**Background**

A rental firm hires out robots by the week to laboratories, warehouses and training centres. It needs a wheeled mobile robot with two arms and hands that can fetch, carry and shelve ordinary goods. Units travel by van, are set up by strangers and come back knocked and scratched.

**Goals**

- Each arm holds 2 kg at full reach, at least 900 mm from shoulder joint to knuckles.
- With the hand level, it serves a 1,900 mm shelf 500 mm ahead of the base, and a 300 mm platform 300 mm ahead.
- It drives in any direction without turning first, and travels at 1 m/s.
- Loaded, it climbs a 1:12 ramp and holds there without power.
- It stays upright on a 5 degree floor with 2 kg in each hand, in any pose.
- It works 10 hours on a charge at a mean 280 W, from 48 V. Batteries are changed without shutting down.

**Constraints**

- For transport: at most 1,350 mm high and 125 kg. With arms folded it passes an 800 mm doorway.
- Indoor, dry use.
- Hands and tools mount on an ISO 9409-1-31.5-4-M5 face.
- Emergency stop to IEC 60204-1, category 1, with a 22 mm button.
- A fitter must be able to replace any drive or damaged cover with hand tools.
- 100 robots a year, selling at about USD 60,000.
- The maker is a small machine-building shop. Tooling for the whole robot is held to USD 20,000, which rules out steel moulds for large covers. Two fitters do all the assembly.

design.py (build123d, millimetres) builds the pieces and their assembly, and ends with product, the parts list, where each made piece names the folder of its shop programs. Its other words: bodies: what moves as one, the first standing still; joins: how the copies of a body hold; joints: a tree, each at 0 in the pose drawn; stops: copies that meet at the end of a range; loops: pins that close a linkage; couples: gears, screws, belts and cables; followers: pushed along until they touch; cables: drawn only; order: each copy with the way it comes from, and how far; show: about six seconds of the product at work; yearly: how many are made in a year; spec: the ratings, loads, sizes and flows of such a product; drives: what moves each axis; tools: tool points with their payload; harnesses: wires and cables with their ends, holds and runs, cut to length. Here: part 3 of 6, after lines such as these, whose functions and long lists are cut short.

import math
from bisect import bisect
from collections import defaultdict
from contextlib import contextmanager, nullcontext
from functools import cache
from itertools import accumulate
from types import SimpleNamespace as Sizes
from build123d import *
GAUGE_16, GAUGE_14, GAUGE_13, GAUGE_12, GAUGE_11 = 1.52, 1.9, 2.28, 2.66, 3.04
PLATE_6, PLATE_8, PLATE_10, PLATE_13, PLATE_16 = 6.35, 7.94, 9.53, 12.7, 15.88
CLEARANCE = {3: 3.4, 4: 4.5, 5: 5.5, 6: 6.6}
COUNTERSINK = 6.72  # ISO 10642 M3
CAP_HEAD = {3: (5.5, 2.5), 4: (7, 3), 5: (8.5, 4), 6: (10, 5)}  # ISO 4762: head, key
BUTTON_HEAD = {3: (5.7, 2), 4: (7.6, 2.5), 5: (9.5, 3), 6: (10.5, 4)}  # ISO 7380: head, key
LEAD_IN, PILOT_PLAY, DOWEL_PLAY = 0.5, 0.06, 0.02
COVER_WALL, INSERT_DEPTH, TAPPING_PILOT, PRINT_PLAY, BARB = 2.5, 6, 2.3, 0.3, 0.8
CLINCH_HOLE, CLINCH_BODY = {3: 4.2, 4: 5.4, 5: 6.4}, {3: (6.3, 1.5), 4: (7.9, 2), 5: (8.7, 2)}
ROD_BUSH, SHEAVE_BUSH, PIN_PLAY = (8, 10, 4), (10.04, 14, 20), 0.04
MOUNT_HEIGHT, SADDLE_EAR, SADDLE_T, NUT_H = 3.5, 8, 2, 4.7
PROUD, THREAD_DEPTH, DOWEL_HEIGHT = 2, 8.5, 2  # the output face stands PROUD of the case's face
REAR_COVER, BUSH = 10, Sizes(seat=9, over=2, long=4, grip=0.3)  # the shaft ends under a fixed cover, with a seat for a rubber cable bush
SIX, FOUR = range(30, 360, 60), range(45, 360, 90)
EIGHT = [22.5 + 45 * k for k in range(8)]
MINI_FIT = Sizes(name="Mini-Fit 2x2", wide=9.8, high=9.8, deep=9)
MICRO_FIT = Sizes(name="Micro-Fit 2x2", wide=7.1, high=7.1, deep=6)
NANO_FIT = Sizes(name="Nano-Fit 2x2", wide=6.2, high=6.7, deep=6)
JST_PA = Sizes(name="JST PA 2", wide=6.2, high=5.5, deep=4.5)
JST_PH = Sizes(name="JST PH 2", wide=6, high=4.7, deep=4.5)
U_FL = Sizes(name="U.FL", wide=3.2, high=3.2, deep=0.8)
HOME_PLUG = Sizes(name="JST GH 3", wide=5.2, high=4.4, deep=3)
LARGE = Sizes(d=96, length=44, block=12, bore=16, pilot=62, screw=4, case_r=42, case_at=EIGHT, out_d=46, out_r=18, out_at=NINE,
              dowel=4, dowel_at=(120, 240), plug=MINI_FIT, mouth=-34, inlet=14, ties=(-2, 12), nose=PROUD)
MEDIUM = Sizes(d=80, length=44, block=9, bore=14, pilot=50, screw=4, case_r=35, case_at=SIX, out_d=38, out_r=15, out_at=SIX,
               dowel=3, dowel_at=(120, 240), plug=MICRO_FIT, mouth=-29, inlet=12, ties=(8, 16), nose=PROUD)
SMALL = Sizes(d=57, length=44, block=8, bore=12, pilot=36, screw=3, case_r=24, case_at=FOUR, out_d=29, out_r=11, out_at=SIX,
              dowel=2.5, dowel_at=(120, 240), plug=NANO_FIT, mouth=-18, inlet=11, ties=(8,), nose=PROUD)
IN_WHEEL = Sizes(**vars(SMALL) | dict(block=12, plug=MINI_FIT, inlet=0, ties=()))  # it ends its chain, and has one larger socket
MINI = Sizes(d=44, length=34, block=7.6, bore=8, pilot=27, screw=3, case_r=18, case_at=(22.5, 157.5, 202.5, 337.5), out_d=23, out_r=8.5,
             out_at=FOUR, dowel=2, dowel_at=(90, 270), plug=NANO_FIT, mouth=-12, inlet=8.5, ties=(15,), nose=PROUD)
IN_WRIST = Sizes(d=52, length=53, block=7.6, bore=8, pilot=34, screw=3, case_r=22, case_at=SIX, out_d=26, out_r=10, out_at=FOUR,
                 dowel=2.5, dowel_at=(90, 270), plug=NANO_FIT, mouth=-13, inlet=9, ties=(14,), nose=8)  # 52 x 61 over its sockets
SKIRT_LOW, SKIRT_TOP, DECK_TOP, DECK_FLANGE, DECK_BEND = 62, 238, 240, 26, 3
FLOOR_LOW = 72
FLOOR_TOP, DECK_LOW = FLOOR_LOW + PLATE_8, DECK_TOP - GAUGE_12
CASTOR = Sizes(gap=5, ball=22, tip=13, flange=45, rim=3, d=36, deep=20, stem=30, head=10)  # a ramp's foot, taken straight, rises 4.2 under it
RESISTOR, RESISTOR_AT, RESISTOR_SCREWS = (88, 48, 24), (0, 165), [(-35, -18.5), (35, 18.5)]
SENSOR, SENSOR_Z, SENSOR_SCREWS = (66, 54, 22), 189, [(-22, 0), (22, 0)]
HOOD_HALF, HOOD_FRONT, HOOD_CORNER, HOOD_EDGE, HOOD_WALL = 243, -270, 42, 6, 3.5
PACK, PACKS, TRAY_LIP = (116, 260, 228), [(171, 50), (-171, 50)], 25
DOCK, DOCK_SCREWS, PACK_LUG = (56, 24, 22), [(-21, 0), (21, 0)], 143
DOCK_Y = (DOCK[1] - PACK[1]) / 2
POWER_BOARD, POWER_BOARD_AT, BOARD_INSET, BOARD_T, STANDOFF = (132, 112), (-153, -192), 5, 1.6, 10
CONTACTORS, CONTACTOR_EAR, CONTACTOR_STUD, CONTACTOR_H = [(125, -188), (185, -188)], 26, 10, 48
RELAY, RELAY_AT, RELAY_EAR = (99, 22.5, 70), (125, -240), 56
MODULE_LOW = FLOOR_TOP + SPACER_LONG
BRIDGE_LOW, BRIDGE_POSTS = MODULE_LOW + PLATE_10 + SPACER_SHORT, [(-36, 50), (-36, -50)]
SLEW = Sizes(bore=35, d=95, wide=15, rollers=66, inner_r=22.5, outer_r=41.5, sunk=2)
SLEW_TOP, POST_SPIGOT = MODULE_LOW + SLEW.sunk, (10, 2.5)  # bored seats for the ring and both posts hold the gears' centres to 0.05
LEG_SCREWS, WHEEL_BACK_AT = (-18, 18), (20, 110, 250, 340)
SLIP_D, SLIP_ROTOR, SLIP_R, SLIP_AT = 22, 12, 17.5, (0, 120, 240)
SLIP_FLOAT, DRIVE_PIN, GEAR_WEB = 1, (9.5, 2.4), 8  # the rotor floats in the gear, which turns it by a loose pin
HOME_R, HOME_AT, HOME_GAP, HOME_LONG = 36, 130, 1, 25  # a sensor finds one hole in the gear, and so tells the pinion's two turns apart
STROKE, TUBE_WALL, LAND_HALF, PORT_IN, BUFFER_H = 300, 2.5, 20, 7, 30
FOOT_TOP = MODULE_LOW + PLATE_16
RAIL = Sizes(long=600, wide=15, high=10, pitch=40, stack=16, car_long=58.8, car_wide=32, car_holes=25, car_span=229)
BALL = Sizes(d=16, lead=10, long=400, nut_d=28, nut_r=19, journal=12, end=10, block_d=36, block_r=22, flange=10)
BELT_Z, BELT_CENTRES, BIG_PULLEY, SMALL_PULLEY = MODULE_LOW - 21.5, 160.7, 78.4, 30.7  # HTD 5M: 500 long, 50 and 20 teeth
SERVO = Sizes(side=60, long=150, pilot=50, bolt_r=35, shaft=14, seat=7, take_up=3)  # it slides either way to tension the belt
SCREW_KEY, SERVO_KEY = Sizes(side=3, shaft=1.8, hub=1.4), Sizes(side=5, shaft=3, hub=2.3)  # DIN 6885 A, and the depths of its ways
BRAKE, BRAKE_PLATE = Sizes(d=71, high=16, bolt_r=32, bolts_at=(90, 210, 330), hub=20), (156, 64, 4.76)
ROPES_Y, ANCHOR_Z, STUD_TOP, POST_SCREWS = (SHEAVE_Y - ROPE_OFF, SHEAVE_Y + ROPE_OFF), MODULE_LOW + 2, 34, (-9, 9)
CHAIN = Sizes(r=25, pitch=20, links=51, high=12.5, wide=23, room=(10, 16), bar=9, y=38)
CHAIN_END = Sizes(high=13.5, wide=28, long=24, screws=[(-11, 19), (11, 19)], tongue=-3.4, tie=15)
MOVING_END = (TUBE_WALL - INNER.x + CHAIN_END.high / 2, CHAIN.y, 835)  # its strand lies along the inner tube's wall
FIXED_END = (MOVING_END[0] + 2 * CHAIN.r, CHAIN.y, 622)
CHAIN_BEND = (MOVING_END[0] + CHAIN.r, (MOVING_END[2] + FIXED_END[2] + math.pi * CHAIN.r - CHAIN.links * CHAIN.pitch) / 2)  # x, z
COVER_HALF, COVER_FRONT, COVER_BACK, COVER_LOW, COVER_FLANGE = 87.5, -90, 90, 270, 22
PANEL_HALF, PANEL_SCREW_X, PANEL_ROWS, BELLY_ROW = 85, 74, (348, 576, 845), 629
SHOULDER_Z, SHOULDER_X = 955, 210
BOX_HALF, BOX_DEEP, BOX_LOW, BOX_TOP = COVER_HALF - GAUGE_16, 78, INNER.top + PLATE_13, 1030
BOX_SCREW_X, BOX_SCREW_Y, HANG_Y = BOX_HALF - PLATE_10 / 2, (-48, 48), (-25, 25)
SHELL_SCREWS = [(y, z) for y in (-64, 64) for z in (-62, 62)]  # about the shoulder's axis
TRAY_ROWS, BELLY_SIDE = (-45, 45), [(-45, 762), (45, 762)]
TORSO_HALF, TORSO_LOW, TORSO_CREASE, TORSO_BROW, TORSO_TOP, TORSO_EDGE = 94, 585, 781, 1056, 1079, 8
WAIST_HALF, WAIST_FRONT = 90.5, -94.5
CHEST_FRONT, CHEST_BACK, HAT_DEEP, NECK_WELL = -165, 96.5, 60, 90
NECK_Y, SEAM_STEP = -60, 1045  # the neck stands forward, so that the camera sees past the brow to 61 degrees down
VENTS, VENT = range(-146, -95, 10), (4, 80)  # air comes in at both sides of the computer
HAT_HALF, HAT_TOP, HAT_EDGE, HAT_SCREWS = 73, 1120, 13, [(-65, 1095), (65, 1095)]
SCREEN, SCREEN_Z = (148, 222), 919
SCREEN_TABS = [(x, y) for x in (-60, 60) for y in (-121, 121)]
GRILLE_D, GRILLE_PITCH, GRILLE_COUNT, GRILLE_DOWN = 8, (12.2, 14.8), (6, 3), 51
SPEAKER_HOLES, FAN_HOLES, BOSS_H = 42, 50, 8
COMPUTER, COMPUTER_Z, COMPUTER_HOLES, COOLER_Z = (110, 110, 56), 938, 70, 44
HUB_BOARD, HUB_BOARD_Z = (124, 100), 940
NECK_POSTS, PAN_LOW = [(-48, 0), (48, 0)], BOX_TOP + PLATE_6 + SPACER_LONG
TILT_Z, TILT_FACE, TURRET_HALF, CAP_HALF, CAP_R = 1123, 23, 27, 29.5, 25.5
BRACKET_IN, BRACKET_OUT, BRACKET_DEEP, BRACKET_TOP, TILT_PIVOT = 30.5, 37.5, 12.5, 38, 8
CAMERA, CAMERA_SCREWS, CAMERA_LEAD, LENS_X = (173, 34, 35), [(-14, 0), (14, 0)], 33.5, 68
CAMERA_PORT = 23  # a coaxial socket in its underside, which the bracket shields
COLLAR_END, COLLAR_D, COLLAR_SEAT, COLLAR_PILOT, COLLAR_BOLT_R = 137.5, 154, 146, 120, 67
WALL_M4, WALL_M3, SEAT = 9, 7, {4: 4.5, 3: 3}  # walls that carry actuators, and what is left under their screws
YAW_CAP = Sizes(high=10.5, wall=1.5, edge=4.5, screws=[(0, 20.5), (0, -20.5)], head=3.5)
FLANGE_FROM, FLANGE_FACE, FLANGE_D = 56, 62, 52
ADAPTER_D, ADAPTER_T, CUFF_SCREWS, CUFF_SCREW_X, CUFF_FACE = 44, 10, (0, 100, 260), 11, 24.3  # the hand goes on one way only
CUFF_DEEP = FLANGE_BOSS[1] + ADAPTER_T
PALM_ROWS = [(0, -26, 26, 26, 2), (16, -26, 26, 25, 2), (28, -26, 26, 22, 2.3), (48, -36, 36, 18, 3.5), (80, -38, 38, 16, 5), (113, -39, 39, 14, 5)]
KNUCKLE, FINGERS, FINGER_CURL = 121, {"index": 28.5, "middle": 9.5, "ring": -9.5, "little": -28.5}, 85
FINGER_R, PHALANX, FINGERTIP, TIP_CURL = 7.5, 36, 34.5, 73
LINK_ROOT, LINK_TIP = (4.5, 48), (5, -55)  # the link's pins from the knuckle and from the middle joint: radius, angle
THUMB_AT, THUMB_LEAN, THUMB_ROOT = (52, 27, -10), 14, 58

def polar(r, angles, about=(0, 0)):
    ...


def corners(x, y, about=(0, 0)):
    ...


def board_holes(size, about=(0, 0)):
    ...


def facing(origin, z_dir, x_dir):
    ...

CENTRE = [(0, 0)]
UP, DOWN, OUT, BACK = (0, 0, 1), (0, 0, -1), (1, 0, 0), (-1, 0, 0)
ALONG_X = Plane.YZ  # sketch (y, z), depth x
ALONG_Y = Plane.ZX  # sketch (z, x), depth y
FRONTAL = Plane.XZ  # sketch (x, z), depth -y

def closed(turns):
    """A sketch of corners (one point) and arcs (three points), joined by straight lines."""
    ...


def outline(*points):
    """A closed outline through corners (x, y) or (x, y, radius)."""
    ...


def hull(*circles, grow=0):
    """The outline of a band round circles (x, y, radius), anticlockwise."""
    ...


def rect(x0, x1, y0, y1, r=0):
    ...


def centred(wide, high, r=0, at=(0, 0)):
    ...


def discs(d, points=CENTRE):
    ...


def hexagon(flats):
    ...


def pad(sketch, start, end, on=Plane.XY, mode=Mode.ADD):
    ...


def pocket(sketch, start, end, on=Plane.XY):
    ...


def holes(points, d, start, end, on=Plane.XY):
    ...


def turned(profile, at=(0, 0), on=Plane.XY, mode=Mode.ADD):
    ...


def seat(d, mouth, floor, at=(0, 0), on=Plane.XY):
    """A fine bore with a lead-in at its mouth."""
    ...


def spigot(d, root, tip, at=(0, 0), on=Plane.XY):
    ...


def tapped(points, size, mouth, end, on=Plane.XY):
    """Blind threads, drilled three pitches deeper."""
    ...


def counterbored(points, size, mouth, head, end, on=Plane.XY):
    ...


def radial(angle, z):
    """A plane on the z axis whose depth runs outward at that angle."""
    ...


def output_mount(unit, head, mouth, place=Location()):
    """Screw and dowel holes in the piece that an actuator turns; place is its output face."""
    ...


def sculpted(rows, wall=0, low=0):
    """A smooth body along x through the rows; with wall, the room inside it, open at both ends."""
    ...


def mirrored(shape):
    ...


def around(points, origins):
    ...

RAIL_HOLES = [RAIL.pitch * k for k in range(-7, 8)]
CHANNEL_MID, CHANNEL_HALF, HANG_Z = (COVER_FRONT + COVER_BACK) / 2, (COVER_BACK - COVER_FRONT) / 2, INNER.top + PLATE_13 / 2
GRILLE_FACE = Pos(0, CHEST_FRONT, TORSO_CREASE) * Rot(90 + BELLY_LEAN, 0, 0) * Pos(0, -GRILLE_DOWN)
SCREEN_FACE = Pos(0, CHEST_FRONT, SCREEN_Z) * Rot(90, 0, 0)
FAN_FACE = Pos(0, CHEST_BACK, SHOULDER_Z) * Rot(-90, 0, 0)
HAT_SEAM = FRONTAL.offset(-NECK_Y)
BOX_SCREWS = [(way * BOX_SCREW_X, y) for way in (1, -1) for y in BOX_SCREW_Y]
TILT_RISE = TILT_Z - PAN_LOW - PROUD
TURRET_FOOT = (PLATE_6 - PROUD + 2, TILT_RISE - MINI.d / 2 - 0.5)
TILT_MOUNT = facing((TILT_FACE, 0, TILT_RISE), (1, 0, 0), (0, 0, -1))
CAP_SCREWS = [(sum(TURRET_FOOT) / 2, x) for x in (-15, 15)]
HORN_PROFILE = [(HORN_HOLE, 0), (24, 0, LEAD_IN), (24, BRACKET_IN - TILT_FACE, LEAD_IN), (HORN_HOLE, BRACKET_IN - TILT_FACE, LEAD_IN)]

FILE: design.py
def make_shoulder_side():
    """Sketched about the shoulder's axis, its outer face on z = 0."""
    low, top, mid = BOX_LOW - SHOULDER_Z, BOX_TOP - SHOULDER_Z, -PLATE_10 / 2
    with BuildPart() as side:
        pad(rect(-BOX_DEEP, BOX_DEEP, low, top, 2), -PLATE_10, 0)
        seat(COLLAR_PILOT, 0, -PLATE_10)
        holes(polar(COLLAR_BOLT_R, SIX), CLEARANCE[5], -PLATE_10, 0)
        holes(SHELL_SCREWS, 3, -PLATE_10, 0)
        for mouth, way in ((low, 1), (top, -1)):
            tapped([(mid, x) for x in BOX_SCREW_Y], 5, mouth, mouth + way * 14, ALONG_Y)
        for way in (1, -1):
            tapped([(y, mid) for y in TRAY_ROWS], 4, way * BOX_DEEP, way * (BOX_DEEP - 9), ALONG_X)
    return side.part


def make_shoulder_roof():
    with BuildPart() as roof:
        pad(centred(2 * BOX_HALF, 2 * BOX_DEEP, 3), 0, PLATE_6)
        pocket(centred(64, 100, 12), 0, PLATE_6)
        holes(BOX_SCREWS, CLEARANCE[5], 0, PLATE_6)
        holes(around(NECK_POSTS, [(0, NECK_Y)]), 6, 0, PLATE_6)
    return roof.part


def make_computer_tray():
    with BuildPart() as tray:
        pad(rect(-BOX_HALF, BOX_HALF, BOX_LOW + 1, BOX_TOP + 5, 3), 0, GAUGE_11)
        pocket(rect(-50, 50, BOX_TOP - 30, BOX_TOP - 3, 8), 0, GAUGE_11)
        holes([(way * BOX_SCREW_X, SHOULDER_Z + z) for way in (1, -1) for z in TRAY_ROWS], CLEARANCE[4], 0, GAUGE_11)
        holes(corners(COMPUTER_HOLES / 2, COMPUTER_HOLES / 2, (0, COMPUTER_Z)), CLEARANCE[3], 0, GAUGE_11)
        holes(board_holes(HUB_BOARD, (0, HUB_BOARD_Z)), CLINCH_HOLE[3], 0, GAUGE_11)
    return tray.part


def torso_skin(wall):
    """The torso with the neck's housing on top, running on below its rim; with wall, the room inside."""
    below = 0.2
    low, waist = TORSO_LOW - below * (TORSO_CREASE - TORSO_LOW), WAIST_HALF - below * (TORSO_HALF - WAIST_HALF)
    half = [(waist, low), (TORSO_HALF, TORSO_CREASE), (TORSO_HALF, TORSO_BROW - 10), (TORSO_HALF - 9, TORSO_TOP)]
    side = outline((WAIST_FRONT + below * (WAIST_FRONT - CHEST_FRONT), low), (CHEST_BACK, low), (CHEST_BACK, TORSO_TOP),
                   (NECK_Y - HAT_DEEP + 15, TORSO_TOP), (NECK_Y - HAT_DEEP - 15, TORSO_BROW + 2), (CHEST_FRONT, TORSO_BROW), (CHEST_FRONT, TORSO_CREASE))
    with BuildPart() as trunk:
        pad(outline(*half, *[(-x, z) for x, z in half[::-1]]), -200, 200, FRONTAL)
        pad(side, -100, 100, ALONG_X, Mode.INTERSECT)
        offset(amount=-TORSO_EDGE, kind=Kind.INTERSECTION)
        offset(amount=TORSO_EDGE - wall)
    with BuildPart() as skin:
        pad(centred(2 * (HAT_HALF - wall), 2 * (HAT_DEEP - wall), at=(0, NECK_Y)), BOX_TOP - 10, HAT_TOP - wall)
        fillet(skin.edges(), HAT_EDGE - wall)
        add(trunk.part)
    return skin.part


@cache
def torso_shell():
    with BuildPart() as shell:
        add(torso_skin(0))
        add(torso_skin(COVER_WALL), mode=Mode.SUBTRACT)
        holes([(0, SHOULDER_Z)], COLLAR_SEAT + 1, -100, 100, ALONG_X)
        holes([(0, NECK_Y)], NECK_WELL, TORSO_TOP, HAT_TOP)
        for way in (1, -1):  # pads and screws at the sides
            for points, foot in ((around(SHELL_SCREWS, [(0, SHOULDER_Z)]), BOX_HALF), (around(BELLY_SIDE, [(CHANNEL_MID, 0)]), COVER_HALF)):
                pad(discs(12, points), way * foot, way * (TORSO_HALF - 1.5), ALONG_X)
                counterbored(points, 3, way * 100, way * (foot + 3), way * foot, ALONG_X)
    return shell.part


def torso_quarter(way, low, top):
    add(torso_shell())
    seam = [(0, SEAM_STEP), (NECK_Y, SEAM_STEP), (NECK_Y, top)] if top > SEAM_STEP else [(0, top)]
    pad(outline((way * 200, low), (0, low), *seam, (way * 200, top)), -100, 100, ALONG_X, Mode.INTERSECT)


def tapping_bosses(points, face):
    pad(discs(7, points), -1, -COVER_WALL - BOSS_H, Plane(face))
    holes(points, TAPPING_PILOT, -COVER_WALL, -COVER_WALL - BOSS_H, Plane(face))


def make_chest_cover():
    with BuildPart() as cover:
        torso_quarter(-1, TORSO_CREASE + 0.2, HAT_TOP + 1)
        pocket(centred(SCREEN[0] + 0.6, SCREEN[1] + 0.6, 4), -COVER_WALL - 1, 1, Plane(SCREEN_FACE))
        tapping_bosses(SCREEN_TABS, SCREEN_FACE)
        pad(discs(13, HAT_SCREWS), 0, HAT_DEEP - 7, HAT_SEAM)
        counterbored(HAT_SCREWS, 4, HAT_DEEP, 10, 0, HAT_SEAM)
        pocket(Sketch() + [centred(*VENT, 1.9, (y, COMPUTER_Z)) for y in VENTS], -100, 100, ALONG_X)
    return cover.part


def make_back_cover():
    with BuildPart() as cover:
        torso_quarter(1, TORSO_CREASE + 0.2, HAT_TOP + 1)
        pad(discs(13, HAT_SCREWS), 0, -16, HAT_SEAM)
        holes(HAT_SCREWS, 5, 0, -INSERT_DEPTH - 3, HAT_SEAM)
        tapping_bosses(corners(FAN_HOLES / 2, FAN_HOLES / 2), FAN_FACE)
        for k in range(-3, 4):  # the fan's outlet
            pocket(centred(4, 38 if abs(k) == 3 else 52, 1.9, (7 * k, 0)), -COVER_WALL - 1, 1, Plane(FAN_FACE))
    return cover.part


BELLY_SCREWS = [(way * PANEL_SCREW_X, BELLY_ROW) for way in (1, -1)]

def make_belly_cover():
    panel = GAUGE_16 - COVER_FRONT
    grille = [((i - (GRILLE_COUNT[0] - 1) / 2) * GRILLE_PITCH[0], (j - (GRILLE_COUNT[1] - 1) / 2) * GRILLE_PITCH[1])
              for i in range(GRILLE_COUNT[0]) for j in range(GRILLE_COUNT[1])]
    with BuildPart() as cover:
        torso_quarter(-1, TORSO_LOW, TORSO_CREASE - 0.2)
        tapping_bosses(corners(SPEAKER_HOLES / 2, SPEAKER_HOLES / 2), GRILLE_FACE)
        holes(grille, GRILLE_D, -COVER_WALL - 0.01, 1, Plane(GRILLE_FACE))
        pad(discs(10, BELLY_SCREWS), panel, panel + 16.9, FRONTAL)
        counterbored(BELLY_SCREWS, 3, panel + 30, panel + 11, panel, FRONTAL)
    return cover.part


def make_waist_cover():
    panel = -COVER_BACK - GAUGE_16
    with BuildPart() as cover:
        torso_quarter(1, TORSO_LOW, TORSO_CREASE - 0.2)
        pad(discs(10, BELLY_SCREWS), panel, 1 - CHEST_BACK, FRONTAL)
        holes(BELLY_SCREWS, CLEARANCE[3], panel, -CHEST_BACK, FRONTAL)
    return cover.part


def make_neck_plate():
    with BuildPart() as plate:
        pad(hull((*NECK_POSTS[0], 8), (0, 0, 24), (*NECK_POSTS[1], 8), (0, 0, 24)), 0, PLATE_6)
        seat(MINI.pilot, 0, PLATE_6)
        holes(polar(MINI.case_r, [a - 90 for a in MINI.case_at]), CLEARANCE[3], 0, PLATE_6)
        holes(NECK_POSTS, CLEARANCE[6], 0, PLATE_6)
    return plate.part


def make_neck_turret():
    low, top = TURRET_FOOT
    with BuildPart() as turret:
        pad(outline((-23, low), (23, low), (23, TILT_RISE + 23, 23), (-23, TILT_RISE + 23, 23)), -TURRET_HALF, TURRET_HALF, ALONG_X)
        pocket(rect(4 - TURRET_HALF, TILT_FACE - PROUD, -30, 30), top, 70)
        spigot(24, low, 0)
        output_mount(MINI, 7, top)
        pocket(discs(MINI.bore) + rect(-21, 0, -2.5, 2.5, 2.2), 0, top)  # cable way
        holes(CENTRE, MINI.pilot, -PROUD, 10, Plane(TILT_MOUNT))
        counterbored(polar(MINI.case_r, MINI.case_at), 3, 10, SEAT[3] - PROUD, -PROUD, Plane(TILT_MOUNT))
        holes([(0, TILT_RISE)], 4, -TURRET_HALF, 0, ALONG_X)
        tapped(CAP_SCREWS, 3, 23, 16, ALONG_Y)
    return turret.part


def make_neck_cap():
    low = TURRET_FOOT[0]
    arch = lambda r: outline((-r, low), (r, low), (r, TILT_RISE + r, r), (-r, TILT_RISE + r, r))
    with BuildPart() as cap:
        pad(arch(CAP_R), -CAP_HALF, CAP_HALF, ALONG_X)
        pocket(arch(23.3), -TURRET_HALF - 0.3, TURRET_HALF + 0.3, ALONG_X)
        holes([(0, TILT_RISE)], 25, 0, CAP_HALF, ALONG_X)
        holes([(0, TILT_RISE)], 7, -CAP_HALF, 0, ALONG_X)
        pad(discs(5.5, CAP_SCREWS), 23, CAP_R, ALONG_Y)
        holes(CAP_SCREWS, CLEARANCE[3], 23, CAP_R, ALONG_Y)
    return cap.part


def make_tilt_horn():
    with BuildPart() as horn:
        turned(HORN_PROFILE)
        output_mount(MINI, BRACKET_IN - TILT_FACE, BRACKET_IN - TILT_FACE)
    return horn.part


def make_camera_bracket():
    r = BRACKET_DEEP
    with BuildPart() as bracket:
        pad(outline((-r, -r, r), (r, -r, r), (r, BRACKET_TOP), (-r, BRACKET_TOP)), -BRACKET_OUT, BRACKET_OUT, ALONG_X)
        pocket(rect(-BRACKET_IN, BRACKET_IN, -20, BRACKET_TOP - 5, 2), -r, r, FRONTAL)
        counterbored(polar(MINI.out_r, MINI.out_at), 3, BRACKET_OUT, BRACKET_IN + 3.5, BRACKET_IN, ALONG_X)
        holes(CENTRE, 6.3, -BRACKET_OUT, 0, ALONG_X)
        holes(CENTRE, 10, -BRACKET_OUT, 3 - BRACKET_OUT, ALONG_X)
        counterbored(CAMERA_SCREWS, 3, BRACKET_TOP - 5, BRACKET_TOP - 3, BRACKET_TOP)
        pocket(rect(BRACKET_IN - 3, CAMERA_LEAD + 2, -1.8, 1.8), -3, BRACKET_TOP)  # the lead's way
        pocket(rect(CAMERA_PORT - 3.5, BRACKET_IN, -3.5, 3.5, 1), BRACKET_TOP - 8, BRACKET_TOP)  # room for its plug
    return bracket.part


# ---- Bought units ----
def socket_mouth(plug, place):
    pocket(centred(plug.wide, plug.high), -plug.deep, 0, Plane(place))


def actuator_socket(unit, inlet):
    """An actuator has two sockets on its back; the outlet faces the hollow shaft."""
    return facing((unit.mouth, unit.inlet * inlet, -unit.length - unit.block / 2), (1, 0, 0), (0, 1, 0))


def actuator_case(unit):
    """Motor, gearing, bearings, encoders and driver; its output face is z = 0."""
    shaft, disc, back = unit.bore + 4.1, unit.out_d + 0.1, -unit.length
    ledge = YAW_CAP.wall + 0.7 if unit is IN_WRIST else 0
    with BuildPart() as case:
        turned([(disc, -0.5), (unit.pilot - PILOT_PLAY, -0.5, 0.3), (unit.pilot - PILOT_PLAY, -unit.nose), (unit.d, -unit.nose, 1), (unit.d, back),
                (unit.bore + BUSH.over, back, 1), (unit.bore + BUSH.over, back + BUSH.seat), (unit.bore, back + BUSH.seat),
                (unit.bore, back + REAR_COVER), (shaft, back + REAR_COVER), (shaft, -10.05), (disc + 2, -10.05), (disc + 2, -6.95), (disc, -6.95)])
        pad(discs(unit.d - 2 * ledge) & rect(-unit.d, unit.mouth, -unit.d, unit.d), back, back - unit.block)
        for inlet in (0, 1):
            socket_mouth(unit.plug, actuator_socket(unit, inlet))
        holes(polar(unit.case_r, unit.case_at), unit.screw, -unit.nose, -unit.nose - THREAD_DEPTH)
        holes(back_holes(unit), 3, back, back + THREAD_DEPTH)
    return case.part


def back_holes(unit):
    saddles = [(x - SADDLE_EAR, unit.inlet) for x in unit.ties]
    return saddles + (polar(unit.case_r, WHEEL_BACK_AT) if unit is IN_WHEEL else YAW_CAP.screws if unit is IN_WRIST else [])


HOME_SOCKET = radial(-30, -22).offset(MINI.d / 2).location


def make_light_actuator_case():
    with BuildPart() as case:
        add(actuator_case(MINI))
        socket_mouth(HOME_PLUG, HOME_SOCKET)
    return case.part


def actuator_output(unit):
    end = REAR_COVER + 0.5 - unit.length
    with BuildPart() as output:
        turned([(unit.bore, 0, 1), (unit.out_d, 0, 0.3), (unit.out_d, -7), (unit.out_d + 2, -7), (unit.out_d + 2, -10), (unit.bore + 4, -10),
                (unit.bore + 4, end), (unit.bore, end, 1)])
        holes(polar(unit.out_r, unit.out_at), unit.screw, 0, -THREAD_DEPTH)
        for at in polar(unit.out_r, unit.dowel_at):
            turned([(0, 0), (unit.dowel, 0), (unit.dowel, DOWEL_HEIGHT, 0.3), (0, DOWEL_HEIGHT)], at)
    return output.part


def bearing_ring(bore, outside, wide, inner, pitch=None):
    """One ring of a rolling bearing; the row of balls or rollers is a ridge on the inner ring."""
    gap = (pitch or (bore + outside) / 2) + (-0.1 if inner else 0.1)
    fit, ridge = bore if inner else outside, wide / 5
    land = gap + (-1 if inner else 1)
    with BuildPart() as ring:
        turned([(fit, 0, 0.3), (fit, wide, 0.3), (land, wide), (gap, wide / 2 + ridge), (gap + 2 * ridge, wide / 2), (gap, wide / 2 - ridge), (land, 0)])
    return ring.part


def make_slewing_outer_ring():
    with BuildPart() as ring:
        add(bearing_ring(SLEW.bore, SLEW.d, SLEW.wide, False, SLEW.rollers))
        counterbored(polar(SLEW.outer_r, EIGHT), 4, 0, 4.4, SLEW.wide)
    return ring.part


def make_slewing_inner_ring():
    with BuildPart() as ring:
        add(bearing_ring(SLEW.bore, SLEW.d, SLEW.wide, True, SLEW.rollers))
        holes(polar(SLEW.inner_r, range(0, 360, 45)), 4, 0, SLEW.wide)
    return ring.part


SLIP_END = SLEW_TOP - BRIDGE_LOW - PLATE_6


def make_slip_ring_stator():
    with BuildPart() as stator:
        turned([(0, 14), (SLIP_D, 14, 1), (SLIP_D, 2.5), (44, 2.5), (44, 0), (SLIP_D, 0), (SLIP_D, -21, 1), (SLIP_ROTOR + 0.1, -21),
                (SLIP_ROTOR + 0.1, -18.05), (16.1, -18.05), (16.1, 8.05), (0, 8.05)])
        holes(polar(SLIP_R, SLIP_AT), CLEARANCE[3], 0, 2.5)
    return stator.part


def make_slip_ring_rotor():
    with BuildPart() as rotor:
        turned([(0, 8), (16, 8), (16, -18), (SLIP_ROTOR - 0.05, -18), (SLIP_ROTOR - 0.05, SLIP_END, LEAD_IN), (0, SLIP_END)])
        pad(hull((0, 0, 7), (DRIVE_PIN[0], 0, 1.6)), -23.5, -21.5)
        spigot(DRIVE_PIN[1], -23.5, SLIP_END + GEAR_WEB - 4, (DRIVE_PIN[0], 0))
    return rotor.part


def make_home_sensor():
    with BuildPart() as sensor:
        turned([(0, 0), (5, 0, 0.4), (5, HOME_LONG, 0.4), (0, HOME_LONG)])
    return sensor.part


def rail_section(play):
    w, waist, h = RAIL.wide / 2 + play, 6.3 + play, RAIL.high
    half = [(w, 0), (w, 0.45 * h), (waist, 0.58 * h), (waist, 0.68 * h), (w, 0.8 * h), (w, h + play)]
    return outline(*half, *[(-y, z) for y, z in half[::-1]])


def make_rail():
    with BuildPart() as rail:
        pad(rail_section(0), -RAIL.long / 2, RAIL.long / 2, ALONG_X)
        counterbored([(x, 0) for x in RAIL_HOLES], 3, RAIL.high, 5.5, 0)
    return rail.part


def make_carriage():
    with BuildPart() as carriage:
        pad(centred(43.4, RAIL.car_wide), 4, RAIL.stack)
        pad(centred(RAIL.car_long, RAIL.car_wide - 1), 4, RAIL.stack - 0.6)
        pocket(rail_section(0.05), -40, 40, ALONG_X)
        holes(corners(RAIL.car_holes / 2, RAIL.car_holes / 2), 3, RAIL.stack - 4.5, RAIL.stack)
    return carriage.part


def make_energy_chain():
    """Hangs as with the lift down; its bend rises with the middle stage. The links are drawn as one."""
    x, z = CHAIN_BEND
    loop = lambda r: closed([[(x - r, MOVING_END[2])], polar(r, (180, 270, 360), CHAIN_BEND), [(x + r, FIXED_END[2])], [(x, FIXED_END[2])],
                             [(x, MOVING_END[2])]])
    band = lambda high: loop(CHAIN.r + high / 2) - loop(CHAIN.r - high / 2)
    gap = centred(CHAIN.high + 4, CHAIN.pitch - CHAIN.bar)
    gaps = [Pos(u, top - (k + 0.5) * CHAIN.pitch) * gap for u, _, top in (MOVING_END, FIXED_END) for k in range(int((top - z) / CHAIN.pitch))]
    gaps += [Pos(x, z) * Rot(0, 0, angle) * Pos(CHAIN.r, 0) * gap for angle in (205, 250, 295, 340)]
    with BuildPart() as chain:
        pad(band(CHAIN.high), -CHAIN.wide / 2, CHAIN.wide / 2, FRONTAL)
        pocket(band(CHAIN.room[0]) + gaps, -CHAIN.room[1] / 2, CHAIN.room[1] / 2, FRONTAL)
    return chain.part


def make_chain_bracket():
    """An end link with two threaded bushes, and a tongue that the wires are tied to."""
    half, tongue = CHAIN.room[1] / 2, CHAIN_END.tongue
    with BuildPart() as bracket:
        pad(centred(CHAIN_END.high, CHAIN_END.wide, 0.5), 0, CHAIN_END.long)
        pocket(rect(tongue, CHAIN_END.high / 2 - 1.2, -half, half), 0, CHAIN_END.long)
        pocket(centred(CHAIN_END.high, 2 * half), 8, CHAIN_END.long)
        pad(rect(-3, 3, 8, 20) + rect(-4.5, 4.5, 19, 22), tongue - 1.5, tongue, ALONG_X)
        holes(CHAIN_END.screws, 3, -CHAIN_END.high / 2, CHAIN_END.high / 2, ALONG_X)
    return bracket.part


SCREW_Z = FOOT_TOP + BALL.flange  # the ball screw's shoulder
SET_SCREW_Z = 14  # from a belt's middle to its pulley's set screw
SERVO_Z, SERVO_END, CIRCLIP = MODULE_LOW + SERVO.seat, 32, (9.6, 14, 1)  # DIN 471, 10 x 1
CIRCLIP_Z = BELT_Z - 18 - CIRCLIP[2]
KEYS = {"Pulley key": (SCREW_KEY, BALL.end, BELT_Z - 5.5, 22), "Brake key": (SCREW_KEY, BALL.end, FLOOR_LOW + 9.5, 12),
        "Servo key": (SERVO_KEY, SERVO.shaft, BELT_Z + 9, 20)}  # section, shaft, height of its middle, length


def make_ball_screw():
    end, step_at = FLOOR_LOW + 1.5 - SCREW_Z, BELT_Z + 10 - SCREW_Z
    with BuildPart() as screw:
        turned([(0, BALL.long), (BALL.d, BALL.long, 1), (BALL.d, 0), (BALL.journal, 0), (BALL.journal, step_at), (BALL.end, step_at),
                (BALL.end, end, LEAD_IN), (0, end)])
        pocket(discs(BALL.end + 1) - discs(CIRCLIP[0]), CIRCLIP_Z - SCREW_Z - 0.1, CIRCLIP_Z - SCREW_Z + CIRCLIP[2])
        for name in ("Pulley key", "Brake key"):
            key_seat(name, SCREW_Z)
    return screw.part


def key_outline(name):
    key, _, _, long = KEYS[name]
    return hull(*[(way * (long - key.side) / 2, 0, key.side / 2) for way in (-1, 1)])


def key_floor(name, origin=0):
    key, shaft, z, _ = KEYS[name]
    return radial(0, z - origin).offset(shaft / 2 - key.shaft)


def key_seat(name, origin):
    pocket(key_outline(name), 0, KEYS[name][0].side, key_floor(name, origin))


def parallel_key(name):
    with BuildPart() as key:
        pad(key_outline(name), 0, KEYS[name][0].side)
    return key.part


def make_circlip():
    with BuildPart() as clip:
        pad(discs(CIRCLIP[1]) - discs(CIRCLIP[0]) - rect(-10, 0, -0.5, 0.5), 0, CIRCLIP[2])
    return clip.part


BRAKE_LEADS = radial(0, 10).offset(BRAKE.d / 2).location


def make_screw_brake_stator():
    with BuildPart() as stator:
        turned([(BRAKE.hub + 0.2, 0), (BRAKE.d, 0, 0.5), (BRAKE.d, BRAKE.high, 0.5), (BRAKE.hub + 0.2, BRAKE.high), (BRAKE.hub + 0.2, 14.1),
                (56.2, 14.1), (56.2, 10.9), (BRAKE.hub + 0.2, 10.9)])
        holes(polar(BRAKE.bolt_r, BRAKE.bolts_at), 4, 0, THREAD_DEPTH)
    return stator.part


def make_screw_brake_rotor():
    with BuildPart() as rotor:
        turned([(BALL.end, 2), (BRAKE.hub, 2), (BRAKE.hub, 11), (56, 11), (56, 14), (BRAKE.hub, 14), (BRAKE.hub, BRAKE.high),
                (BALL.end, BRAKE.high, LEAD_IN)])
        keyway(SCREW_KEY, BALL.end, 2, BRAKE.high)
    return rotor.part


def keyway(key, bore, start, end):
    pocket(rect(0, bore / 2 + key.hub, -key.side / 2, key.side / 2), start, end)


def make_ball_nut():
    with BuildPart() as nut:
        pad(discs(48) & centred(50, 40), -10, 0)
        spigot(BALL.nut_d, 0, 47)
        holes(CENTRE, BALL.d + 0.4, -10, 47)
        holes(polar(BALL.nut_r, FOUR), CLEARANCE[5], -10, 0)
    return nut.part


def make_screw_bearing_housing():
    with BuildPart() as housing:
        pad(discs(54) & centred(44, 44), -BALL.flange, 0)
        spigot(BALL.block_d - PILOT_PLAY, -BALL.flange, -26)
        turned([(0, 0), (18.1, 0), (18.1, -3.95), (24.1, -3.95), (24.1, -22.05), (18.1, -22.05), (18.1, -26), (0, -26)], mode=Mode.SUBTRACT)
        counterbored(polar(BALL.block_r, FOUR), 4, 0, -4, -BALL.flange)
    return housing.part


def make_screw_bearing_race():
    with BuildPart() as race:
        turned([(BALL.journal, 0), (18, 0), (18, -4), (24, -4), (24, -22), (18, -22), (18, -27), (BALL.journal, -27)])
    return race.part


def make_lock_nut():
    with BuildPart() as nut:
        pad(centred(19, 19, 4) - discs(BALL.journal), 0, 8)
    return nut.part


def pulley(d, bore, hub, key, recess=0):
    """Drawn at the teeth's tips, simplified; the belt's middle is z = 0. Its set screw bears on the key."""
    with BuildPart() as wheel:
        turned([(bore, -10), (d + 7, -10), (d + 7, -8.5), (d, -8.5), (d, 8.5), (d + 7, 8.5), (d + 7, 10), (hub, 10), (hub, 18), (bore, 18)])
        keyway(key, bore, -10, 18)
        holes(CENTRE, 4, 0, hub / 2, radial(0, SET_SCREW_Z))
        if recess:
            holes(CENTRE, 21, -10, recess - 10)
    return wheel.part


def make_lift_belt():
    wheels = ((0, 0, BIG_PULLEY / 2), (0, -BELT_CENTRES, SMALL_PULLEY / 2))
    with BuildPart() as belt:  # teeth left off
        pad(hull(*wheels, grow=1.8) - hull(*wheels), -7.5, 7.5)
    return belt.part


SERVO_SOCKET, BRAKE_SOCKET = Pos(-15, -15, SERVO.long), radial(0, 50).offset(SERVO.side / 2).location


def make_lift_servo_case():
    with BuildPart() as case:
        pad(centred(SERVO.side, SERVO.side, 4), 0, SERVO.long)
        spigot(SERVO.pilot - PILOT_PLAY, 0, -3)
        for at in corners(SERVO.side / 2, SERVO.side / 2):
            pocket(centred(22, 22, 5, at), 8, SERVO.long)
        holes(polar(SERVO.bolt_r, FOUR), CLEARANCE[5], 0, 8)
        turned([(0, -3), (SERVO.shaft + 0.1, -3), (SERVO.shaft + 0.1, 11.95), (30.1, 11.95), (30.1, 70.05), (0, 70.05)], mode=Mode.SUBTRACT)
        socket_mouth(MINI_FIT, SERVO_SOCKET)
        socket_mouth(JST_PA, BRAKE_SOCKET)
    return case.part


def make_lift_servo_rotor():
    with BuildPart() as rotor:
        turned([(0, -SERVO_END), (SERVO.shaft, -SERVO_END, LEAD_IN), (SERVO.shaft, 12), (30, 12), (30, 70), (0, 70)])
        key_seat("Servo key", SERVO_Z)
        holes(CENTRE, 5, -SERVO_END, 12 - SERVO_END)
    return rotor.part


def make_buffer():
    with BuildPart() as buffer:
        turned([(0, -10), (6, -10, 0.6), (6, 0), (25, 0), (25, BUFFER_H, 1), (0, BUFFER_H)])
    return buffer.part


def make_rope_stud():
    with BuildPart() as stud:
        turned([(0, -10), (5, -10, 0.5), (5, STUD_TOP, 0.5), (0, STUD_TOP)])
    return stud.part


def sleeve(bore, outside, long):
    with BuildPart() as bush:
        turned([(bore, 0), (outside, 0, 0.3), (outside, long, 0.3), (bore, long)])
    return bush.part


PACK_LUG_Z = DECK_TOP - FLOOR_TOP - GAUGE_14
DOCK_SOCKET = facing((0, -DOCK[1] / 2, 11), (0, -1, 0), (1, 0, 0))


def make_battery_pack():
    with BuildPart() as pack:
        pad(centred(PACK[0], PACK[1], 8), 0, PACK[2])
        chamfer(pack.edges().group_by(Axis.Z)[0] + pack.edges().group_by(Axis.Z)[-1], 3)
        pocket(centred(82, 300), 0, 3)  # it stands on two runners
        pocket(centred(DOCK[0] + 1, DOCK[1] + 1, at=(0, DOCK_Y)), 0, DOCK[2])
        pocket(centred(24.1, 10.1, 3, (0, DOCK_Y)), 0, DOCK[2] + 10.5)
        pad(rect(-12, 12, PACK[1] / 2 - 8, PACK_LUG + 10, 6), PACK_LUG_Z, PACK_LUG_Z + 5)
        holes([(0, PACK_LUG)], CLEARANCE[5], PACK_LUG_Z, PACK_LUG_Z + 5)
        pad(rect(-65, 65, PACK[2] - 20, PACK[2] + 32, 12) - rect(-53, 53, PACK[2] - 30, PACK[2] + 22, 6), -10, 10, ALONG_X)  # handle
        pad(discs(16, [(35, 95)]), PACK[2], PACK[2] + 2)  # on and off
    return pack.part


def make_pack_dock():
    with BuildPart() as dock:
        pad(centred(DOCK[0], DOCK[1], 3), 0, DOCK[2])
        pad(centred(24, 10, 3), DOCK[2], DOCK[2] + 10)
        chamfer(dock.edges().group_by(Axis.Z)[-1], 1.5)
        counterbored(DOCK_SCREWS, 4, DOCK[2], 6, 0)
    return dock.part


def make_thumb_screw():
    with BuildPart() as screw:
        turned([(0, -10), (5, -10, 0.5), (5, 0), (10, 0), (10, 7.5), (20, 7.5, 0.5), (20, 11.5, 0.5), (0, 11.5)])
    return screw.part


def make_ball_castor():
    with BuildPart() as castor:  # its ball is drawn as one with it
        turned([(0, -CASTOR.deep), (CASTOR.d, -CASTOR.deep, LEAD_IN), (CASTOR.d, 0), (CASTOR.flange, 0), (CASTOR.flange, CASTOR.rim, 1),
                (0, CASTOR.rim)])
        with Locations((0, 0, CASTOR.tip - CASTOR.ball / 2)):
            Sphere(CASTOR.ball / 2)
    return castor.part


COIL_LEADS = facing((0, -20, 14), (0, -1, 0), (1, 0, 0))


def make_contactor():
    with BuildPart() as contactor:
        pad(hull((0, CONTACTOR_EAR, 6), (0, -CONTACTOR_EAR, 6)), 0, 4)
        spigot(40, 0, CONTACTOR_H)
        for at in ((CONTACTOR_STUD, 0), (-CONTACTOR_STUD, 0)):
            spigot(5, CONTACTOR_H, CONTACTOR_H + 10, at)
        holes([(0, CONTACTOR_EAR), (0, -CONTACTOR_EAR)], CLEARANCE[4], 0, 4)
    return contactor.part


RELAY_SOCKETS = {name: (pins, Pos(x, 0, RELAY[2])) for name, pins, x in (("supply", 5, -36), ("stop", 4, -13), ("reset", 2, 5), ("coils", 8, 30))}


def make_safety_relay():
    with BuildPart() as relay:
        pad(centred(RELAY[0], RELAY[1], 2), 0, RELAY[2])
        pad(centred(2 * RELAY_EAR + 12, 14, 4), 0, 4)
        holes([(RELAY_EAR, 0), (-RELAY_EAR, 0)], CLEARANCE[4], 0, 4)
        for pins, place in RELAY_SOCKETS.values():
            socket_mouth(Sizes(wide=3.81 * pins + 1.2, high=11.5, deep=7), place)
    return relay.part


RESISTOR_LEADS = facing((-RESISTOR[0] / 2, 0, 12), (-1, 0, 0), (0, 1, 0))


def make_braking_resistor():
    with BuildPart() as resistor:
        pad(centred(*RESISTOR[:2], 2), 0, 3.5)
        pad(rect(-13.5, 13.5, 0, RESISTOR[2], 3), -RESISTOR[0] / 2, RESISTOR[0] / 2, ALONG_X)
        pocket(Sketch() + [centred(RESISTOR[0], 2, at=(0, 4 * k)) for k in range(-2, 3)], RESISTOR[2] - 3, RESISTOR[2])
        holes(RESISTOR_SCREWS, CLEARANCE[4], 0, 3.5)
    return resistor.part


def grommet(hole, sheet):
    with BuildPart() as ring:
        turned([(hole - 5, 2, 1), (hole + 5, 2, 1), (hole + 5, 0), (hole, 0), (hole, -sheet), (hole + 3, -sheet), (hole, -sheet - 2),
                (hole - 5, -sheet - 2, 1)])
    return ring.part


def make_stop_button_body():
    with BuildPart() as body:
        turned([(0, -16), (22, -16), (22, 0), (32, 0), (32, 8, 2), (20.1, 8), (20.1, 5), (23.1, 5), (23.1, 1), (0, 1)])
        pad(centred(18, 11, 1), -44, -16)  # two contacts
    return body.part


def make_stop_button_head():
    with BuildPart() as head:
        turned([(0, 4), (23, 4), (23, 5), (20, 5), (20, 14), (39, 19), (39, 26, 1.5), (20, 27.5), (0, 27.5)])
    return head.part


def ring_nut(size):
    with BuildPart() as nut:
        pad(discs(size + 7) - discs(size), 0, 6)
    return nut.part


def make_reset_button():
    with BuildPart() as button:  # its plunger is drawn as one with it
        turned([(0, -22), (13, -22), (13, -12), (16, -12), (16, 0), (20, 0), (20, 3, 1), (13, 3), (13, 2), (12, 2), (12, 3.5, 0.5), (0, 3.5)])
    return button.part


SENSOR_SOCKET = facing((0, 0, 0), (0, 0, -1), (1, 0, 0))
JST_GH = Sizes(name="JST GH 4", wide=6.4, high=4.4, deep=3)


def make_range_sensor():
    with BuildPart() as sensor:
        pad(centred(SENSOR[0], SENSOR[1], 13), 0, SENSOR[2])
        fillet(sensor.edges().group_by(Axis.Z)[-1], 5)
        pocket(centred(44, 34, 6), SENSOR[2] - 0.6, SENSOR[2])
        holes(SENSOR_SCREWS, 3, 0, THREAD_DEPTH)
        socket_mouth(JST_GH, SENSOR_SOCKET)
    return sensor.part


USB_C = Sizes(name="USB-C", wide=9, high=3.4, deep=6.5)
COMPUTER_PORTS = {name: (plug, facing((x, way * COMPUTER[1] / 2, 30), (0, way, 0), (1, 0, 0))) for name, plug, x, way in (
    ("power", MICRO_FIT, -30, 1), ("hub", JST_GH, 30, 1), ("camera", Sizes(name="SMA", wide=8.2, high=8.2, deep=3), 0, 1), ("screen", USB_C, 35, -1),
    ("sound", JST_PH, -35, -1), ("fan", JST_PH, 0, -1))}
SCREEN_SOCKET = facing((-25, -95, -19), (1, 0, 0), (0, 1, 0))


def make_computer():
    with BuildPart() as computer:
        pad(centred(COMPUTER[0], COMPUTER[1], 8), 0, COMPUTER[2])
        pocket(Sketch() + [centred(5, 120, at=(9 * k, 0)) for k in range(-5, 6)], 36, COMPUTER[2])
        pocket(centred(62, 62, 4), COOLER_Z, COMPUTER[2])  # its fan lies among the fins
        pad(discs(8, corners(FAN_HOLES / 2, FAN_HOLES / 2)), 0, COOLER_Z)
        holes(corners(FAN_HOLES / 2, FAN_HOLES / 2), 3, COOLER_Z - THREAD_DEPTH, COOLER_Z)
        holes(corners(COMPUTER_HOLES / 2, COMPUTER_HOLES / 2), 3, 0, THREAD_DEPTH)
        for plug, place in COMPUTER_PORTS.values():
            socket_mouth(plug, place)
    return computer.part


def make_screen():
    back = -COVER_WALL - BOSS_H
    with BuildPart() as screen:
        pad(centred(*SCREEN, 3.7), -COVER_WALL - 0.2, -0.3)
        pad(centred(SCREEN[0] + 10, SCREEN[1] + 10, 3), back - 2, -COVER_WALL - 0.2)
        for x, y in SCREEN_TABS:
            pad(hull((x, y, 4.5), (x, 0.9 * y, 4.5)), back - 2, back)
        holes(SCREEN_TABS, CLEARANCE[3], back - 2, back)
        pad(rect(-70, -25, -110, -70, 2), -24, back)  # its driver
        socket_mouth(USB_C, SCREEN_SOCKET)
    return screen.part


def make_loudspeaker():
    with BuildPart() as speaker:
        pad(centred(52, 52, 6), -2, 0)
        turned([(0, -2), (47, -2), (30, -13), (36, -13), (36, -24), (0, -24)])
        turned([(0, 0), (44, 0), (14, -8), (0, -6)], mode=Mode.SUBTRACT)
        holes(corners(SPEAKER_HOLES / 2, SPEAKER_HOLES / 2), CLEARANCE[3], -2, 0)
    return speaker.part


def make_fan():
    with BuildPart() as fan:  # frame and rotor are drawn as one
        pad(centred(60, 60, 4), -2, 0)
        pad(discs(60), -15, 0)
        holes(CENTRE, 57, -15, 0)
        pad(discs(29), -14, 0)
        for angle in range(0, 360, 60):
            pad(Rot(0, 0, angle) * rect(10, 29, -1.5, 1.5), -10, 0)
        holes(corners(FAN_HOLES / 2, FAN_HOLES / 2), CLEARANCE[3], -2, 0)
    return fan.part


CAMERA_SOCKET = facing((CAMERA_PORT, 0, 0), DOWN, (0, 1, 0))


def camera_outline(inset):
    r, x = CAMERA[2] / 2, (CAMERA[0] - CAMERA[2]) / 2
    return hull((-x, r, r), (x, r, r), grow=-inset)


def make_camera_body():
    with BuildPart() as body:
        pad(camera_outline(0), -CAMERA[1] / 2, CAMERA[1] / 2, FRONTAL)
        fillet(body.edges().group_by(Axis.Y)[-1], 5)
        pocket(camera_outline(3), CAMERA[1] / 2 - 2, CAMERA[1] / 2, FRONTAL)
        holes(CAMERA_SCREWS, 3, 0, THREAD_DEPTH)
        socket_mouth(U_FL, CAMERA_SOCKET)
    return body.part


def make_camera_glass():
    with BuildPart() as glass:
        pad(camera_outline(3), CAMERA[1] / 2 - 2, CAMERA[1] / 2, FRONTAL)
        holes([(x, CAMERA[2] / 2) for x in (-LENS_X, LENS_X)], 15, CAMERA[1] / 2 - 0.5, CAMERA[1] / 2, FRONTAL)
        holes([(x / 3, CAMERA[2] / 2) for x in (-LENS_X, LENS_X)], 7, CAMERA[1] / 2 - 0.5, CAMERA[1] / 2, FRONTAL)
    return glass.part


HAND_SOCKET = facing((CUFF_DEEP, 0, 0), (-1, 0, 0), (0, 1, 0))


def cuff_plane(angle):
    return Plane(ALONG_X.location * radial(angle, CUFF_SCREW_X).location)


def link_pin(pin, curl=0):
    """A pin of a finger's link, from its joint."""
    return Rot(0, curl - pin[1], 0) * Pos(pin[0], 0)


MIDDLE_JOINT = Rot(0, FINGER_CURL, 0) * Pos(PHALANX, 0)
LINK_SPAN = (MIDDLE_JOINT * link_pin(LINK_TIP, TIP_CURL)).position - link_pin(LINK_ROOT).position


def clevis(x, pin):
    """The pivot stubs of a finger's joint at x, and between its cheeks the link's pin."""
    for way in (1, -1):
        pad(discs(4, [(0, x)]), way * 2, way * 6, ALONG_Y)
    pad(discs(2, [(link_pin(pin).position.Z, x + link_pin(pin).position.X)]), -2, 2, ALONG_Y)


@cache
def knuckle_lug():
    with BuildPart() as lug:
        for way in (1, -1):
            pad(hull((0, -12, 6.3), (0, 0, 6.3)), way * 1.1, way * 3, ALONG_Y)
        clevis(0, LINK_ROOT)
    return lug.part


@cache
def make_left_palm():
    """Six small screw actuators and their controller lie inside; its back is +z, its thumb's side +y."""
    with BuildPart() as palm:
        add(sculpted(PALM_ROWS, low=None))
        seat(ADAPTER_D, 0, CUFF_DEEP, on=ALONG_X)
        for angle in CUFF_SCREWS:
            counterbored(CENTRE, 3, FLANGE_D, CUFF_FACE, ADAPTER_D / 2 - 1, cuff_plane(angle))
        socket_mouth(NANO_FIT, HAND_SOCKET)
        for y in FINGERS.values():
            add(Pos(KNUCKLE, y) * knuckle_lug())
        pocket(rect(THUMB_AT[1] - 10, 50, -30, THUMB_AT[2] + 10, 4), THUMB_AT[0] - 13, THUMB_AT[0] + 17, ALONG_X)
        pad(discs(5, [THUMB_AT[1:]]), THUMB_AT[0] - 14, THUMB_AT[0] + 18, ALONG_X)
    return palm.part


def make_right_palm():
    return mirrored(make_left_palm())


def make_finger():
    with BuildPart() as finger:
        pad(hull((0, 0, FINGER_R), (0, PHALANX, FINGER_R)), -8, 8, ALONG_Y)
        fillet(finger.edges().group_by(Axis.Y)[0] + finger.edges().group_by(Axis.Y)[-1], 4)
        pocket(rect(-10, 10, -10, 7) + rect(-6, 6, 0, PHALANX) + rect(-10, 10, PHALANX - 8, PHALANX + 10), -3.1, 3.1, ALONG_Y)
        holes([(0, 0), (0, PHALANX)], 4.1, -6.1, 6.1, ALONG_Y)
    return finger.part


def make_fingertip():
    bent = polar(PHALANX, [-90 - TIP_CURL - 2])[0]
    with BuildPart() as tip:
        pad(hull((0, 0, FINGER_R), (0, FINGERTIP, 6)), -8, 8, ALONG_Y)
        fillet(tip.edges().group_by(Axis.Y)[0] + tip.edges().group_by(Axis.Y)[-1], 4)
        for way in (1, -1):
            pocket(hull((0, 0, FINGER_R), (*bent, FINGER_R), grow=0.3), way * 3, way * 9, ALONG_Y)
        pocket(rect(-10, 10, -10, 6), -1.1, 1.1, ALONG_Y)
        clevis(0, LINK_TIP)
    return tip.part


def make_finger_link():
    """Crosses the finger from the palm to the tip, which so curls with the knuckle."""
    ends = [(0, 0), (0, LINK_SPAN.length)]
    with BuildPart() as link:
        pad(hull(*[(*end, 1.9) for end in ends]), -1, 1, ALONG_Y)
        holes(ends, 2.06, -1, 1, ALONG_Y)
    return link.part


THUMB_JOINT = Rot(0, 0, 90 - THUMB_LEAN) * Pos(THUMB_ROOT, 0)


def make_thumb_root():
    tip, belly = tuple(THUMB_JOINT.position)[:2], (*polar(25, [90 - THUMB_LEAN])[0], 13.5)
    with BuildPart() as root:
        pad(hull((-8, -3, 4.9), (7, -3, 4.9), belly, (*tip, 11), belly), -6, 6)
        fillet(root.edges().group_by(Axis.Z)[0] + root.edges().group_by(Axis.Z)[-1], 3)
        holes(CENTRE, 5.1, -20, 20, ALONG_X)
        holes([tip], 4.1, -6, 6)
    return root.part


def make_thumb():
    with BuildPart() as thumb:
        pad(hull((0, 0, 12), (22, 0, 8.5)), -9, 9)
        fillet(thumb.edges().group_by(Axis.Z)[0] + thumb.edges().group_by(Axis.Z)[-1], 2)
        pocket(rect(-20, 12, -20, 20), -6.1, 6.1)
        pocket(rect(24, 40, -20, 20), -9, 9)
        pocket(rect(5, 13, -7, 7, 2), -9, 9)  # a window across its cheeks
        pad(discs(4), -7, 7)
    return thumb.part


def make_thumb_tip():
    with BuildPart() as tip:
        pad(hull((20, 0, 8), (38, 0, 5.5)), -6.5, 6.5)
        fillet(tip.edges().group_by(Axis.Z)[0] + tip.edges().group_by(Axis.Z)[-1], 4)
        pocket(rect(0, 24, -20, 20), -9, 9)
    return tip.part


# ---- Boards, bare ----
def bare_board(size):
    with BuildPart() as board:
        pad(centred(*size), 0, BOARD_T)
        holes(board_holes(size), 3.2, 0, BOARD_T)
    return board.part

def make_power_board():
    return bare_board(POWER_BOARD)


def make_hub_board():
    return bare_board(HUB_BOARD)


# ---- Standard parts ----
def cap_screw(size, long):
    head, key = CAP_HEAD[size]
    with BuildPart() as screw:
        turned([(0, -long), (size, -long), (size, 0), (head, 0), (head, size), (0, size)])
        pocket(hexagon(key), size / 2, size)
    return screw.part


def button_screw(size, long):
    head, key = BUTTON_HEAD[size]
    with BuildPart() as screw:
        turned([(0, -long), (size, -long), (size, 0), (head, 0), (0.84 * head, 0.34 * size), (0.48 * head, 0.55 * size), (0, 0.55 * size)])
        pocket(hexagon(key), size / 6, size)
    return screw.part


def countersunk_screw(size, long):
    with BuildPart() as screw:
        turned([(0, -long), (size, -long), (size, (size - COUNTERSINK) / 2), (COUNTERSINK, 0), (0, 0)])
        pocket(hexagon(BUTTON_HEAD[size][1]), -size / 2, 0)
    return screw.part


def set_screw(size, long):
    with BuildPart() as screw:
        turned([(0, -long), (size, -long, size / 8), (size, 0, 0.3), (0, 0)])
        pocket(hexagon(size / 2), -size / 2, 0)
    return screw.part


def shoulder_screw(d, long, size, thread):
    pin, head = d - PIN_PLAY, d + 3
    with BuildPart() as screw:
        turned([(0, -thread), (size, -thread, 0.4), (size, 0), (pin, 0), (pin, long), (head, long), (head, long + 1, 0.3), (0, long + 1)])
        pocket(hexagon(CAP_HEAD[size][1]), long - 1.5, long + 1)
    return screw.part


def dowel(d, long):
    with BuildPart() as pin:
        turned([(0, 0), (d, 0, d / 10), (d, long, d / 10), (0, long)])
    return pin.part


def make_tapping_screw():
    with BuildPart() as screw:
        turned([(0, -9.5), (0.6, -9.5), (2.9, -7.2), (2.9, 0), (5.5, 0), (5.5, 2.4, 1), (0, 2.4)])
        pocket(centred(3, 0.7) + centred(0.7, 3), 1.1, 2.4)
    return screw.part


def make_nut():
    with BuildPart() as nut:
        pad(hexagon(8) - discs(5), 0, NUT_H)
    return nut.part


def make_insert():
    with BuildPart() as insert:
        pad(discs(5) - discs(4), -INSERT_DEPTH, 0)
    return insert.part


def clinch_nut(size):
    d, high = CLINCH_BODY[size]
    with BuildPart() as nut:
        turned([(size, -0.9), (CLINCH_HOLE[size], -0.9), (CLINCH_HOLE[size], 0), (d, 0), (d, high), (size, high)])
    return nut.part


def make_hood_nut():
    with BuildPart() as nut:
        turned([(4, 0.2 - HOOD_WALL), (6.19, 0.2 - HOOD_WALL), (6.19, 0), (13, 0), (13, 1.2), (7, 1.2), (7, 3), (4, 3)])
    return nut.part


def standoff(long):
    with BuildPart() as pillar:
        pad(discs(CLINCH_HOLE[3]) - discs(3), 0, long)
    return pillar.part


def liner(hole, long):
    with BuildPart() as tube:
        pad(discs(round(hole)) - discs(round(hole) - 1), 0, long)
    return tube.part


CABLE_BUSHES = {"Yoke": (LARGE, 4.5), "Upper arm": (MEDIUM, 4.5), "Elbow": (MEDIUM, 3.2), "Forearm": (SMALL, 3.2), "Hand": (IN_WRIST, 2.3)}  # frame, bore


def cable_bush(link):
    unit, bore = CABLE_BUSHES[link]
    return sleeve(bore, unit.bore + BUSH.over + BUSH.grip, BUSH.long)


def make_tie_mount():
    with BuildPart() as mount:
        pad(centred(9.5, 9.5), 0, 1)
        pad(centred(7, 4), 1, MOUNT_HEIGHT)
        pocket(centred(3.4, 4), 1, MOUNT_HEIGHT - 1)
    return mount.part


def make_tie_saddle():
    with BuildPart() as saddle:
        pad(hull((0, 0, 4), (SADDLE_EAR, 0, 4)), 0, 1)
        pad(discs(8, [(SADDLE_EAR, 0)]), 0, SADDLE_T)
        pad(centred(7, 4), 1, MOUNT_HEIGHT)
        pocket(centred(3.4, 4), 1, MOUNT_HEIGHT - 1)
        turned([(0, 0), (CLEARANCE[3], 0), (CLEARANCE[3], SADDLE_T - (COUNTERSINK - CLEARANCE[3]) / 2), (COUNTERSINK, SADDLE_T), (0, SADDLE_T)],
               (SADDLE_EAR, 0), mode=Mode.SUBTRACT)
    return saddle.part


FUSE = (24, 14, 7)


def make_forearm_fuse():
    with BuildPart() as fuse:
        pad(centred(*FUSE[:2], 2), 0, FUSE[2])
    return fuse.part


# ---- Putting it together: each copy's place and body, the order, the joints ----
# Screws and nuts in metal are set with medium threadlocker; those that clamp plastics get only 0.5 N m. Cap screws are class 12.9.
PLACES, BODIES, SCREWS = defaultdict(list), defaultdict(list, base=[]), {}
UNITS = {}  # the actuators, by the body that each turns
ORDER, JOINS, JOINTS, DRIVES, COUPLES, LOOPS, STOPS, TOOLS, HARNESSES = [[]], [], [], [], [], [], [], [], []
WORLD, FLIP = Location(), Rot(180, 0, 0)
STANDARDS = {"Cap": "ISO4762", "Button": "ISO7380", "Countersunk": "ISO10642", "Set": "ISO4026"}
# Actuators: frame, what it is, grams, rated and peak N m, degrees a second, brake
# A level arm with its payload asks 55 N m of the shoulder, and 17 more to reach full speed in half a second; of the elbow 22, and 6 more.
# Their motors so give 0.71 and 0.37 N m. A loaded hand asks 3.8 N m of a wrist's brake.
# The yaw actuator's gear, 50 across, is good for 7.8 N m and 28 at a repeated peak; its motor gives 0.1 and 0.25.
# The three wheels' brakes give 180 N. With its payloads the robot weighs 117 kg: 5 degrees pull 100 N, and the brakes let go at 9. If the supply
# fails they stop it at 1.5 m/s2 on the level, and at 0.7 going down a ramp of 1:12. The controller, which reads the slope from the wheels'
# steady torque, takes none over 5 degrees.
ACTUATORS = {
    "Shoulder": (LARGE, "flat strain wave 160:1, with brake", 1400, 70, 140, 120, True),
    "Elbow": (MEDIUM, "flat strain wave 100:1, with brake", 850, 26, 60, 180, True),
    "Forearm": (SMALL, "planetary 36:1, with brake of 5 N m", 430, 9, 22, 225, True),
    "Wrist": (IN_WRIST, "strain wave 100:1 of size 14, with brake", 420, 7, 17, 225, True),
    "Wheel": (IN_WHEEL, "planetary 12:1, with brake that slips at 3 N m", 460, 5, 15, 1620, True),
    "Light": (MINI, "planetary 28:1", 200, 2.5, 7.5, 720, False),
}
TILT_RATINGS = {"Shoulder": 90, "Elbow": 60, "Forearm": 25, "Wrist": 15}  # N m on the output bearing; a loaded arm, speeding up, asks 80, 53, 22 and 6


def at(frame, *point):
    return [round(v, 9) for v in (frame * Pos(*point)).position]


def way_of(frame, *way):
    return [round(v, 12) for v in ((frame * Pos(*way)).position - frame.position).normalized()]


def copy_of(piece, place, body):
    PLACES[piece].append(place)
    BODIES[body].append(f"{piece}-{len(PLACES[piece])}")
    return BODIES[body][-1]


def step(names, frame, way, travel):
    ORDER[-1].append({"put": names, "from": way_of(frame, *way), "travel": travel})
    return names


def by_way_of(frame, *moves, back=1):
    """Gives an earlier step a way in of several straight moves, from its place outward."""
    turn = Pos(-frame.position) * frame
    ORDER[-1][-back] = {"put": ORDER[-1][-back]["put"], "path": [at(turn, *move) for move in moves]}


def put(piece, place, body, way=UP, travel=60):
    return step([copy_of(piece, place, body)], place, way, travel)[0]


def put_all(piece, frame, points, body, way=UP, travel=60):
    return step([copy_of(piece, frame * Pos(*p), body) for p in points], frame, way, travel)


def screws(kind, size, long, frame, points, z, body, side=1, beyond=2):
    """Screws whose heads bear at z in that frame, and that come from its +z side or, with side=-1, from below."""
    piece = f"{kind} screw M{size}x{long}"
    SCREWS[piece] = {"bought": f"{STANDARDS[kind]} M{size}x{long}", "finish": "stainless steel" if kind == "Button" and size == 3 else "blackened steel"}
    return step([copy_of(piece, frame * Pos(*p, z) * (WORLD if side > 0 else FLIP), body) for p in points], frame, (0, 0, side), long + beyond)


@contextmanager
def aside(name, frame, way, travel):
    """What is put together inside is built on the bench, and goes in as one."""
    ORDER.append([])
    yield
    steps = ORDER.pop()
    ORDER[-1].append({"group": name, "steps": steps})
    step(["@" + name], frame, way, travel)


def hinge(name, on, moves, frame, axis=UP, span=None):
    JOINTS.append({"name": name, "type": "hinge", "on": on, "moves": moves, "at": at(frame, 0, 0, 0), "axis": way_of(frame, *axis)}
                  | ({"range": list(span)} if span else {}))
